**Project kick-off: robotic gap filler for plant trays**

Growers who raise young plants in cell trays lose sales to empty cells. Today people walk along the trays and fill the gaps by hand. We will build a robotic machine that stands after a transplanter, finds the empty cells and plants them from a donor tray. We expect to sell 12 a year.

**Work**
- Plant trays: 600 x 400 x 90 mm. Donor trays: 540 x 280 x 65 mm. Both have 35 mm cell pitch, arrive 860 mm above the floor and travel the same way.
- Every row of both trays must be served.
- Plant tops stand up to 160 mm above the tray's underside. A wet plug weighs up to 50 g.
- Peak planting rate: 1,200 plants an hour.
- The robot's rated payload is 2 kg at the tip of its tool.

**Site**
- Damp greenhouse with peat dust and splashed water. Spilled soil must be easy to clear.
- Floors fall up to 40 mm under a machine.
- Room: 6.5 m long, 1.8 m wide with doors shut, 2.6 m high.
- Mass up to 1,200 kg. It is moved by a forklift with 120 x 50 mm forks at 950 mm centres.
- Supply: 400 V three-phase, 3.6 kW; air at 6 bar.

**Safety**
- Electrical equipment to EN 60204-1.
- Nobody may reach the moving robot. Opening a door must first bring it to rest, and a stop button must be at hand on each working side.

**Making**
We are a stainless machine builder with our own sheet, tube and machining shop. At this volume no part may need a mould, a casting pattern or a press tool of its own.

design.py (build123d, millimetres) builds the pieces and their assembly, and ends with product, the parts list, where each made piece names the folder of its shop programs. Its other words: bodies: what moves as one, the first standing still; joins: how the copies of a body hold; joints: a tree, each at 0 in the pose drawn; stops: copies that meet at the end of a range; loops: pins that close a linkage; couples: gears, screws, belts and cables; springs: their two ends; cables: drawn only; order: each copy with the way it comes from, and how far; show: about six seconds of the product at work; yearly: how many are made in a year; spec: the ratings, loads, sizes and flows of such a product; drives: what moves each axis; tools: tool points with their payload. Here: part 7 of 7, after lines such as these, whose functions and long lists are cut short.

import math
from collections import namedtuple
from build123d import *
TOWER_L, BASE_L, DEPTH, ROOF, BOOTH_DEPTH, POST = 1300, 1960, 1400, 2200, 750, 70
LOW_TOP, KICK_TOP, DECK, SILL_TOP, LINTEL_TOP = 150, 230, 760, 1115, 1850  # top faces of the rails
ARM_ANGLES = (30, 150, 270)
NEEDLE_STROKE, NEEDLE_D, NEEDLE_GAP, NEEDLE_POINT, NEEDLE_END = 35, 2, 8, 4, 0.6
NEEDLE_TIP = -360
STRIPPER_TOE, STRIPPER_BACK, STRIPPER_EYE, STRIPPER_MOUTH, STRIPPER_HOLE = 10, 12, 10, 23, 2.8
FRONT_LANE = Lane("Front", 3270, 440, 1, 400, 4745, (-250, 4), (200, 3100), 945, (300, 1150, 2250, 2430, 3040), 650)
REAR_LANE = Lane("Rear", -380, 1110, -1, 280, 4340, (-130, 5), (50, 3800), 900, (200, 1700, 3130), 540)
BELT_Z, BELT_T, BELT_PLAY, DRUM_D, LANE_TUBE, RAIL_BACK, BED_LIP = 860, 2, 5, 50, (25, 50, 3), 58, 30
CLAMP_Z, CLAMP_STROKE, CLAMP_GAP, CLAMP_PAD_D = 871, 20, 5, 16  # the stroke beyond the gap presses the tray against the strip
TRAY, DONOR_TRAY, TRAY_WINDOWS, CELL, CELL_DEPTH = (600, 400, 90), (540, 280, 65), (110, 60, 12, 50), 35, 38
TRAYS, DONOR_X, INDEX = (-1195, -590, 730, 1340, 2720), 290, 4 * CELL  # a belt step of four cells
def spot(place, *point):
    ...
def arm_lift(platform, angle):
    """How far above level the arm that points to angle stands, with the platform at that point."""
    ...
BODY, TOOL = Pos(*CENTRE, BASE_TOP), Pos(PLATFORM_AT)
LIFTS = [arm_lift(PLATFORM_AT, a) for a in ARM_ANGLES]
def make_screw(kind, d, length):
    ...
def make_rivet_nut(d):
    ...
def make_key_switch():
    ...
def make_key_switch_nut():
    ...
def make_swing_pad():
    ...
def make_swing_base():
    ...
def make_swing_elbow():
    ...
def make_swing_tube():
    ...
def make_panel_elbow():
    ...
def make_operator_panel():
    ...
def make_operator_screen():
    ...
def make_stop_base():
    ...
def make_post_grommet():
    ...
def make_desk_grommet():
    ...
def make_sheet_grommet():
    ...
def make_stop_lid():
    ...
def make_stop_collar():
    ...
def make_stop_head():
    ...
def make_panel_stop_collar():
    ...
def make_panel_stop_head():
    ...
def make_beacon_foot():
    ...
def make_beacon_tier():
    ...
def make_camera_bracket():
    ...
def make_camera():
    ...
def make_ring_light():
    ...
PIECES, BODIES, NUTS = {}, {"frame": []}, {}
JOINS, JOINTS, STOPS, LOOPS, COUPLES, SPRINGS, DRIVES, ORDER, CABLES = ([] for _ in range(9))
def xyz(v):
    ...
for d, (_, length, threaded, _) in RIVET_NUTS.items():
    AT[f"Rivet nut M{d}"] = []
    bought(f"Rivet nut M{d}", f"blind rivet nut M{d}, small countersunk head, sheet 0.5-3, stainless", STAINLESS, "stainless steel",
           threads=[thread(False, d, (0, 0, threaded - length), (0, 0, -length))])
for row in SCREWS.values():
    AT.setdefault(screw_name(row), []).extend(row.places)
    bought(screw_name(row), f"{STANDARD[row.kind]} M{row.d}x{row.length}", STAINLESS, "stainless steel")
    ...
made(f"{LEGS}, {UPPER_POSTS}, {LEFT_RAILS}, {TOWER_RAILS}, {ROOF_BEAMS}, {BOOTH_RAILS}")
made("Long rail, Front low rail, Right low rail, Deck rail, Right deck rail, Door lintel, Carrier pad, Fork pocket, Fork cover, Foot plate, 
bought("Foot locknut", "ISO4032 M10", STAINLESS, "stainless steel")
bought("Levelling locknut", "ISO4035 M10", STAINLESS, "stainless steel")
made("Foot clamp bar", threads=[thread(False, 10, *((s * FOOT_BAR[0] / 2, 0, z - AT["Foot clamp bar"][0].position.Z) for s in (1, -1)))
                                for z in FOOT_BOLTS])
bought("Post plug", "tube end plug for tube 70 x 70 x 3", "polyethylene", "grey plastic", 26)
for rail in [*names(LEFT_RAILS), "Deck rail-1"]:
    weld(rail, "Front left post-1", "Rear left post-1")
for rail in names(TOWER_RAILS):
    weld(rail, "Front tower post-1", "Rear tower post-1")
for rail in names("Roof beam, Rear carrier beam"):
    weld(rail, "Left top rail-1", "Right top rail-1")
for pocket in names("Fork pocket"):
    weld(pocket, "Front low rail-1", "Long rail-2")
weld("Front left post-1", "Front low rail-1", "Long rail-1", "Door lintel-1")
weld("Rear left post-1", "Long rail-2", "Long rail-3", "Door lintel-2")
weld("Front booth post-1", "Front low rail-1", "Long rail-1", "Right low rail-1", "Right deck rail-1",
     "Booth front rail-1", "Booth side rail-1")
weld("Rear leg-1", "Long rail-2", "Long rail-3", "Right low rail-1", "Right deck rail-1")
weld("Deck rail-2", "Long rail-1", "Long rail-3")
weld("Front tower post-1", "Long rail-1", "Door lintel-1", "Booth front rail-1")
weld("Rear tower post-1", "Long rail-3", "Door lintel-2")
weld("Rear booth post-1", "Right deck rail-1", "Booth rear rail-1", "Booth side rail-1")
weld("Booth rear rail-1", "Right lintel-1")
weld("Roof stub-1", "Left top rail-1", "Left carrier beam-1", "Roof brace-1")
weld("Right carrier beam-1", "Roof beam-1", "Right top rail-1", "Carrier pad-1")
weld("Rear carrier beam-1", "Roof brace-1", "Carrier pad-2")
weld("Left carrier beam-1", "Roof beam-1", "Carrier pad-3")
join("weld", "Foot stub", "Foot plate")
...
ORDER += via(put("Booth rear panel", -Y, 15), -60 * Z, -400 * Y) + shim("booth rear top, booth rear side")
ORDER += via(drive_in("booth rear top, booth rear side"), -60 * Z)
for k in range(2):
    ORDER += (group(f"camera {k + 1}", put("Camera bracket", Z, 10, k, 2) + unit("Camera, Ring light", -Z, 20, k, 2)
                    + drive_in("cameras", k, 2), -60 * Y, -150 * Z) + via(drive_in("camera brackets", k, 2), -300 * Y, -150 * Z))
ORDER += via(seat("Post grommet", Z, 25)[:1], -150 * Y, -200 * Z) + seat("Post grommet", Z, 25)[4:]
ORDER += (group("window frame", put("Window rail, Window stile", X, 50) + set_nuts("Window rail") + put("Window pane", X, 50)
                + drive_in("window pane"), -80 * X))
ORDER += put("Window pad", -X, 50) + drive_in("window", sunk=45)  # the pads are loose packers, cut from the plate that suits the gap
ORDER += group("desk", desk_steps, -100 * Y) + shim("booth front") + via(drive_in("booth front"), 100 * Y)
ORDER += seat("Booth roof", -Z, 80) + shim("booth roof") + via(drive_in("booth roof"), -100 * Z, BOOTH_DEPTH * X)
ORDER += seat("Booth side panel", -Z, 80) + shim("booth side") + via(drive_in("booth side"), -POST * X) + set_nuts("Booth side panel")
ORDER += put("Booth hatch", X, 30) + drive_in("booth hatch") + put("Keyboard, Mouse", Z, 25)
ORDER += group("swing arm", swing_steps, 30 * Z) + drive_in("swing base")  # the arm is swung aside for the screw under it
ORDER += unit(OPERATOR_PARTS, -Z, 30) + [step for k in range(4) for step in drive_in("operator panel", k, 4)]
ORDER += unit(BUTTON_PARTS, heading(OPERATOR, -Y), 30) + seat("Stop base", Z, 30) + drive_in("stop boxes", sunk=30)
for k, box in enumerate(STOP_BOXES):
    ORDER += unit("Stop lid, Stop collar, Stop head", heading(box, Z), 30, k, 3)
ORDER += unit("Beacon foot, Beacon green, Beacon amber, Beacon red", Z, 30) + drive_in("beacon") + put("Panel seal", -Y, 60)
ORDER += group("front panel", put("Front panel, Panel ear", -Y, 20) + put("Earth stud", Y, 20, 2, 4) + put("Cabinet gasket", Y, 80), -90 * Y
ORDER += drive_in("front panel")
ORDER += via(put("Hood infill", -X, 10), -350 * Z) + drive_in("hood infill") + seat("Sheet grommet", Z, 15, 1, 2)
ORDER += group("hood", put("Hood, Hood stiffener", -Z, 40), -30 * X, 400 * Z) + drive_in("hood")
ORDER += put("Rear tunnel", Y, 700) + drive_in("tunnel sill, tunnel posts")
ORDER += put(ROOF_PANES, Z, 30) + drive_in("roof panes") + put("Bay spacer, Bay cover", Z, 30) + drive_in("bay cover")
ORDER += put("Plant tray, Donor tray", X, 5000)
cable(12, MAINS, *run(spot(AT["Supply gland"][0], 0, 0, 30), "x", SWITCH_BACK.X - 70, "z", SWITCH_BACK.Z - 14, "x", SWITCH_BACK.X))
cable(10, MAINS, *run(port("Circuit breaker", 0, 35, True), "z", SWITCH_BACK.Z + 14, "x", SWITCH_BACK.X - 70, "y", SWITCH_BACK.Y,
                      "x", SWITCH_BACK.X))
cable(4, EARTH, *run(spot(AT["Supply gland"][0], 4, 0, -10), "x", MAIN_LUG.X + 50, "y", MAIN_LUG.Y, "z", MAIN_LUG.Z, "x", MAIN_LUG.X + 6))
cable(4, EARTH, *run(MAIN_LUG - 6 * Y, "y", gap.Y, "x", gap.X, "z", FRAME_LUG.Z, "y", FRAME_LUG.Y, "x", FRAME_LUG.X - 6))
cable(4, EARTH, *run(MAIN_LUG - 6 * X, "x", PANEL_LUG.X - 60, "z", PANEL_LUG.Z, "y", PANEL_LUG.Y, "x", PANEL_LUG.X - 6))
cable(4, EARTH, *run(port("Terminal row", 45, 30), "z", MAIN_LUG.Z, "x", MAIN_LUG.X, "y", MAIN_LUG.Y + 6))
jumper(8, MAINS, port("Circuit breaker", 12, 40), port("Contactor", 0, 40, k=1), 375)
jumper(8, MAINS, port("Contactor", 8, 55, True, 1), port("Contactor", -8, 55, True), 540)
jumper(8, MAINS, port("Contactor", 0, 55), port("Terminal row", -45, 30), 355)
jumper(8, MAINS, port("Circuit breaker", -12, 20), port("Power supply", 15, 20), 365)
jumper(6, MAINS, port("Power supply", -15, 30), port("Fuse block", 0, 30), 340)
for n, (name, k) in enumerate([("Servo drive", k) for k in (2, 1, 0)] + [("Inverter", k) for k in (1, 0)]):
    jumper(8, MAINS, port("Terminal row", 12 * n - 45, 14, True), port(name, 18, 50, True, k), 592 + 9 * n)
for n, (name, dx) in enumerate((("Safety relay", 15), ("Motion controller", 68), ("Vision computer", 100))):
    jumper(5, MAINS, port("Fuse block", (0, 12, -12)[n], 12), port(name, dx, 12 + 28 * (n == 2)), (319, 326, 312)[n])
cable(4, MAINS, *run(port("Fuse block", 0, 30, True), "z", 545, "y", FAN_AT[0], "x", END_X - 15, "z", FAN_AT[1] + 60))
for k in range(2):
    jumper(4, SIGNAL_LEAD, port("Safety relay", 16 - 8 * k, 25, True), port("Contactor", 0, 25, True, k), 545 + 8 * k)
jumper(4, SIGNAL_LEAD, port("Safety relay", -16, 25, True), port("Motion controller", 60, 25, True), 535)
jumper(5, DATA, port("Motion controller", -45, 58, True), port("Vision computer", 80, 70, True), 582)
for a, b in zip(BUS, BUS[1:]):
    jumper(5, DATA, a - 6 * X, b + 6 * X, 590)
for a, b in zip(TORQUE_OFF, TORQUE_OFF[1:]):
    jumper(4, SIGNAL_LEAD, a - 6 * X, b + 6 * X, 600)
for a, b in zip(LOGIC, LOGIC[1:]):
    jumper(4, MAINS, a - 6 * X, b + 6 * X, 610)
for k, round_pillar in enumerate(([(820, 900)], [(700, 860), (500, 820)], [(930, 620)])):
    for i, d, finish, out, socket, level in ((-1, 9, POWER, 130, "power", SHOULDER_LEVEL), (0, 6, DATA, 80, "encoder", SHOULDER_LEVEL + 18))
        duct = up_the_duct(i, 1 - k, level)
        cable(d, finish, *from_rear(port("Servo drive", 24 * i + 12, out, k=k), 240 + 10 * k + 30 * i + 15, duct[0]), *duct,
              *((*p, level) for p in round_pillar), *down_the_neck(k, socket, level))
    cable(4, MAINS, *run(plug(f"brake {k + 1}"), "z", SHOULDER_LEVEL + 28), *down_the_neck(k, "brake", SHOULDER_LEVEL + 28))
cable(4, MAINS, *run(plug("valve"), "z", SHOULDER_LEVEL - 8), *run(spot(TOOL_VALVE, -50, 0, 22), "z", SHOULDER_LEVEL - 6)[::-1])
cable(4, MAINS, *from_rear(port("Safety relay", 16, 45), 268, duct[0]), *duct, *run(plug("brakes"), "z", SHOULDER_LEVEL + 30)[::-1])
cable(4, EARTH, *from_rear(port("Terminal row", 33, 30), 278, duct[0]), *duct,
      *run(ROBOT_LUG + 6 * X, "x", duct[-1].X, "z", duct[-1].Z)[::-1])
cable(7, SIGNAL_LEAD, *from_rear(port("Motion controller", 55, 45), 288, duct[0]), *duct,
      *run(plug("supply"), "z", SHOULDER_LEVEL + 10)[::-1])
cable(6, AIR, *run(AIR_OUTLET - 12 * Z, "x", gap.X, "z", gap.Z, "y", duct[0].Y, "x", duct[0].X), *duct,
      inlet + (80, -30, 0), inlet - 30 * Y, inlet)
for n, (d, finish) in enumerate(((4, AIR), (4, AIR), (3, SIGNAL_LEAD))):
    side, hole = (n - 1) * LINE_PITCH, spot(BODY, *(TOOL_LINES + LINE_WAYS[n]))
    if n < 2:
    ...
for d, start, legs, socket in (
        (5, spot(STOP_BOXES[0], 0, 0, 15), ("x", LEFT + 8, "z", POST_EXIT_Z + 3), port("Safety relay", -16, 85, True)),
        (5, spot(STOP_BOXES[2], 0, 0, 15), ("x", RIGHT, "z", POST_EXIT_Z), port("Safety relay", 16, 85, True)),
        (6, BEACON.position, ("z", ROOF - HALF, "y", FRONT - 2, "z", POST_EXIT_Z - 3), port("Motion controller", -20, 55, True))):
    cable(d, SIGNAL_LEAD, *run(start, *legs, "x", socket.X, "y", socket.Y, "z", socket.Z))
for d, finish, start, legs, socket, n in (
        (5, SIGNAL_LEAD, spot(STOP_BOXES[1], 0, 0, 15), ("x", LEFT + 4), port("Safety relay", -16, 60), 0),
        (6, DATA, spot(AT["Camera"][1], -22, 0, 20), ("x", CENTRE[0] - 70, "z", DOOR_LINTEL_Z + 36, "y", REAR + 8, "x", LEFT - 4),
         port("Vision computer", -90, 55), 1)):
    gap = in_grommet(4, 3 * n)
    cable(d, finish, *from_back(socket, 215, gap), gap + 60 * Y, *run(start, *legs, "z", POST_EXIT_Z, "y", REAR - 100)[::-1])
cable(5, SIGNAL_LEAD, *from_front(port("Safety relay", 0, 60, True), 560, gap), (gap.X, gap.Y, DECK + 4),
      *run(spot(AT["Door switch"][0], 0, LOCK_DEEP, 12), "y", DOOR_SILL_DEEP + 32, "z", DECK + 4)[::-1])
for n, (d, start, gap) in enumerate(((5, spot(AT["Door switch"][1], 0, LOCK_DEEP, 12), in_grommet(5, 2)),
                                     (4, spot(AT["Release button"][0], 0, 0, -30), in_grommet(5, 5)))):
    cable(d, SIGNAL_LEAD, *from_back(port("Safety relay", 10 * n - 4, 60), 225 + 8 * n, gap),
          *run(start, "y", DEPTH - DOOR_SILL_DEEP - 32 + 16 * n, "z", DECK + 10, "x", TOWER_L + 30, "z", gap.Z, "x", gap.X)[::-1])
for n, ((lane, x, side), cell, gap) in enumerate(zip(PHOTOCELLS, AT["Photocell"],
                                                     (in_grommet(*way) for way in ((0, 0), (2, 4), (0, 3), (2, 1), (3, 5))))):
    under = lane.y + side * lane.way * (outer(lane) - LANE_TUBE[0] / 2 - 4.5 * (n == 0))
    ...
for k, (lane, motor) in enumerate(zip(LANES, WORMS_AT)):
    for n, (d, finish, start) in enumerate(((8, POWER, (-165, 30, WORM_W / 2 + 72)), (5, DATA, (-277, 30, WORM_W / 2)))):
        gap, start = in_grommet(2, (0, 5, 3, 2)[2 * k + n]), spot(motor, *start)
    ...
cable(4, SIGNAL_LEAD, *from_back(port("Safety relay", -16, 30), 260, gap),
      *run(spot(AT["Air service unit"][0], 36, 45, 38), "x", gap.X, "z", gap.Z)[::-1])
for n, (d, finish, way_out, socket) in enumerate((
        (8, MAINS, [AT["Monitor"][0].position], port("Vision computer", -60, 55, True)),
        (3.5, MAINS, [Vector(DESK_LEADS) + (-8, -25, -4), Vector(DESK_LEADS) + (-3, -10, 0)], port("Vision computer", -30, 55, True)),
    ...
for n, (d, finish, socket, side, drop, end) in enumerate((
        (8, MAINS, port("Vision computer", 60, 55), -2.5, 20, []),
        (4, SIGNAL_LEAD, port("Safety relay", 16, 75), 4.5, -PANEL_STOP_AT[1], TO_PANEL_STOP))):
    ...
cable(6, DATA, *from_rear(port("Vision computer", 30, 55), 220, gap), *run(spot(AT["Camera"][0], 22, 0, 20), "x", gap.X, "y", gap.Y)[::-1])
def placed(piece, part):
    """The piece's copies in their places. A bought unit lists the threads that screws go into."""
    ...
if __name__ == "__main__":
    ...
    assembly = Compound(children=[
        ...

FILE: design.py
        *placed("Key switch", make_key_switch()),  # Key switch
        *placed("Key switch nut", make_key_switch_nut()),  # Key switch nut
        *placed("Swing pad", make_swing_pad()),  # Swing pad
        *placed("Swing base", make_swing_base()),  # Swing base
        *placed("Swing elbow", make_swing_elbow()),  # Swing elbow
        *placed("Swing tube", make_swing_tube()),  # Swing tube
        *placed("Panel elbow", make_panel_elbow()),  # Panel elbow
        *placed("Operator panel", make_operator_panel()),  # Operator panel
        *placed("Operator screen", make_operator_screen()),  # Operator screen
        *placed("Panel stop collar", make_panel_stop_collar()),  # Panel stop collar
        *placed("Panel stop head", make_panel_stop_head()),  # Panel stop head
        *placed("Stop base", make_stop_base()),  # Stop base
        *placed("Stop lid", make_stop_lid()),  # Stop lid
        *placed("Stop collar", make_stop_collar()),  # Stop collar
        *placed("Stop head", make_stop_head()),  # Stop head
        *placed("Beacon foot", make_beacon_foot()),  # Beacon foot
        *placed("Beacon green", make_beacon_tier()),  # Beacon green
        *placed("Beacon amber", make_beacon_tier()),  # Beacon amber
        *placed("Beacon red", make_beacon_tier()),  # Beacon red
        *placed("Camera bracket", make_camera_bracket()),  # Camera bracket
        *placed("Camera", make_camera()),  # Camera
        *placed("Ring light", make_ring_light()),  # Ring light
        *placed("Desk grommet", make_desk_grommet()),  # Desk grommet
        *placed("Sheet grommet", make_sheet_grommet()),  # Sheet grommet
        *placed("Post grommet", make_post_grommet()),  # Post grommet
        *placed("Rivet nut M3", make_rivet_nut(3)),  # Rivet nut M3
        *placed("Rivet nut M4", make_rivet_nut(4)),  # Rivet nut M4
        *placed("Rivet nut M5", make_rivet_nut(5)),  # Rivet nut M5
        *placed("Rivet nut M6", make_rivet_nut(6)),  # Rivet nut M6
        *placed("Button screw M6x16", make_screw("Button", 6, 16)),  # Button screw M6x16
        *placed("Button screw M5x12", make_screw("Button", 5, 12)),  # Button screw M5x12
        *placed("Button screw M5x16", make_screw("Button", 5, 16)),  # Button screw M5x16
        *placed("Button screw M4x16", make_screw("Button", 4, 16)),  # Button screw M4x16
        *placed("Button screw M4x12", make_screw("Button", 4, 12)),  # Button screw M4x12
        *placed("Cap screw M3x25", make_screw("Cap", 3, 25)),  # Cap screw M3x25
        *placed("Hex screw M12x20", make_screw("Hex", 12, 20)),  # Hex screw M12x20
        *placed("Cap screw M8x20", make_screw("Cap", 8, 20)),  # Cap screw M8x20
        *placed("Button screw M8x16", make_screw("Button", 8, 16)),  # Button screw M8x16
        *placed("Cap screw M3x6", make_screw("Cap", 3, 6)),  # Cap screw M3x6
        *placed("Cap screw M10x30", make_screw("Cap", 10, 30)),  # Cap screw M10x30
        *placed("Cap screw M5x20", make_screw("Cap", 5, 20)),  # Cap screw M5x20
        *placed("Cap screw M6x20", make_screw("Cap", 6, 20)),  # Cap screw M6x20
        *placed("Cap screw M4x12", make_screw("Cap", 4, 12)),  # Cap screw M4x12
        *placed("Set screw M8x6", make_screw("Set", 8, 6)),  # Set screw M8x6
        *placed("Cap screw M6x16", make_screw("Cap", 6, 16)),  # Cap screw M6x16
        *placed("Cap screw M4x10", make_screw("Cap", 4, 10)),  # Cap screw M4x10
        *placed("Cap screw M6x30", make_screw("Cap", 6, 30)),  # Cap screw M6x30
        *placed("Cap screw M5x40", make_screw("Cap", 5, 40)),  # Cap screw M5x40
        *placed("Set screw M4x5", make_screw("Set", 4, 5)),  # Set screw M4x5
        *placed("Cap screw M5x25", make_screw("Cap", 5, 25)),  # Cap screw M5x25
        *placed("Cap screw M5x16", make_screw("Cap", 5, 16)),  # Cap screw M5x16
        *placed("Cap screw M4x20", make_screw("Cap", 4, 20)),  # Cap screw M4x20
        *placed("Set screw M3x5", make_screw("Set", 3, 5)),  # Set screw M3x5
        *placed("Cap screw M10x40", make_screw("Cap", 10, 40)),  # Cap screw M10x40
        *placed("Set screw M6x5", make_screw("Set", 6, 5)),  # Set screw M6x5
        *placed("Button screw M6x12", make_screw("Button", 6, 12)),  # Button screw M6x12
        *placed("Cap screw M8x55", make_screw("Cap", 8, 55)),  # Cap screw M8x55
        *placed("Button screw M6x20", make_screw("Button", 6, 20)),  # Button screw M6x20
        *placed("Cap screw M6x35", make_screw("Cap", 6, 35)),  # Cap screw M6x35
        *placed("Cap screw M6x40", make_screw("Cap", 6, 40)),  # Cap screw M6x40
        *placed("Button screw M6x35", make_screw("Button", 6, 35)),  # Button screw M6x35
        *placed("Button screw M3x16", make_screw("Button", 3, 16)),  # Button screw M3x16
        *placed("Button screw M5x20", make_screw("Button", 5, 20)),  # Button screw M5x20
        *placed("Hex screw M8x20", make_screw("Hex", 8, 20)),  # Hex screw M8x20
        *placed("Cap screw M4x40", make_screw("Cap", 4, 40)),  # Cap screw M4x40
        *placed("Button screw M4x8", make_screw("Button", 4, 8)),  # Button screw M4x8
        *placed("Set screw M8x12", make_screw("Set", 8, 12)),  # Set screw M8x12
        *placed("Set screw M8x8", make_screw("Set", 8, 8)),  # Set screw M8x8
        *placed("Hex screw M10x45", make_screw("Hex", 10, 45)),  # Hex screw M10x45
        *placed("Hex screw M8x90", make_screw("Hex", 8, 90)),  # Hex screw M8x90
        *placed("Button screw M5x10", make_screw("Button", 5, 10)),  # Button screw M5x10
        *placed("Button screw M5x30", make_screw("Button", 5, 30)),  # Button screw M5x30
        *placed("Button screw M5x25", make_screw("Button", 5, 25)),  # Button screw M5x25
        *placed("Cap screw M4x45", make_screw("Cap", 4, 45)),  # Cap screw M4x45
        *placed("Cap screw M4x25", make_screw("Cap", 4, 25)),  # Cap screw M4x25
        *placed("Hex screw M10x20", make_screw("Hex", 10, 20)),  # Hex screw M10x20
    ])


def reach(x, y, tip_z, aside=0):
    """The shoulder angles that bring the needles' tips, when they are out, to that point."""
    return {f"shoulder {k + 1}": round(LIFTS[k] - arm_lift((x + aside, y, tip_z - NEEDLE_TIP), angle), 2)
            for k, angle in enumerate(ARM_ANGLES)}


PLANT, GAP = (DONOR_X + 6 * CELL, REAR_LANE.y + CELL), (TRAYS[2] - 1.5 * CELL, FRONT_LANE.y + CELL)
PICK_Z, SET_Z = (BELT_Z + tray[2] + 1 - NEEDLE_STROKE for tray in (DONOR_TRAY, TRAY))  # the stripper stands 1 mm over the tray
CARRY_Z = SILL_TOP - POST + 15  # the plug clears the tallest plant that passes under the sill rails
# The empty gripper goes down and up midway between two stems, 6.5 from each, and steps sideways to take a stem into its mouth.
BESIDE = (CELL + STRIPPER_TOE - STRIPPER_BACK) / 2
INDEX_TURN = -round(360 * INDEX / math.pi / (DRUM_D + BELT_T))

product = {
    "name": "Delta-robot gap filler for plant trays",
    "yearly": 12,
    "pieces": PIECES,
    "bodies": BODIES,
    "joins": JOINS,
    # The shoulders have their whole ranges; the controller keeps the platform inside the guards, which the arms outreach.
    "joints": JOINTS,
    "stops": STOPS,
    "loops": LOOPS,
    "couples": COUPLES,
    "springs": SPRINGS,
    "drives": DRIVES,
    "tools": [{"on": "Stripper-1", "at": xyz(spot(TOOL, 0, 0, NEEDLE_TIP)), "payload_kg": 2}],

    # Rails. 400 V three-phase, 16 A: supply gland, main switch, circuit breaker, two contactors in series, terminal row.
    # Earth: from the gland to a stud on the cabinet, then to studs on frame, front panel and robot, and to the gear plate's rail.
    # 24 V, 20 A (11 A drawn): power supply behind the breaker, fuse block; a channel each for controller, safety relay, computer, fan
    # and the servo drives' logic.
    # Servo motors 1 to 3: servo drives 1 to 3 (9 A peak), orange 4 x 1.5 mm2; their encoders by the violet cables; both through the duct.
    # The controller caps the three servo drives' joint draw at 2.5 kW.
    # Brakes 1 to 3 (0.4 A each): the safety relay's two-pole output, by the black pair to the junction board; nothing else feeds them.
    # Gripper valve and needle switch: junction board, by the grey cable from the controller's output and input.
    # Gear motors: inverters 1 and 2, orange 4 x 1 mm2; their encoders by the violet cables. Drives and inverters: EtherCAT from the controller.
    # Four stop buttons and two door switches: safety relay, two channels. Stop category 1: it has the drives brake at once, and after
    # 0.2 s cuts the brakes' supply, the torque of all five drives, both contactors and the dump valve. Only then does it unlock the doors.
    # Brake release button and key switch: safety relay. The button opens the brakes only with the key at set-up and no stop button pressed.
    # Cameras, monitor, keyboard, mouse and operator panel: vision computer, with their supply in the same cable.
    "cables": CABLES,
    "order": ORDER,
    "show": [
        {"move": {**reach(*PLANT, CARRY_Z, BESIDE), "needles": NEEDLE_STROKE, "front clamp": CLAMP_GAP, "rear clamp": CLAMP_GAP},
         "seconds": 0.8},
        {"move": reach(*PLANT, PICK_Z, BESIDE), "seconds": 0.4},
        {"move": reach(*PLANT, PICK_Z), "seconds": 0.2},
        {"move": {"needles": 0}, "seconds": 0.3},
        {"move": reach(*PLANT, CARRY_Z), "seconds": 0.4},
        {"move": reach(*GAP, CARRY_Z), "seconds": 0.8},
        {"move": reach(*GAP, SET_Z), "seconds": 0.4},
        {"move": {"needles": NEEDLE_STROKE}, "seconds": 0.3},
        {"move": reach(*GAP, SET_Z, BESIDE), "seconds": 0.2},
        {"move": reach(*GAP, CARRY_Z, BESIDE), "seconds": 0.4},
        {"move": {"shoulder 1": 0, "shoulder 2": 0, "shoulder 3": 0, "needles": 0, "front clamp": 0, "rear clamp": 0}, "seconds": 0.6},
        {"move": {"front drum": INDEX_TURN, "rear drum": INDEX_TURN, **{body: INDEX for body in BODIES if body.startswith("tray")}},
         "seconds": 1.2},
    ],
    "spec": {"grams": 900000, "volts": 400, "watts": 3600},
}
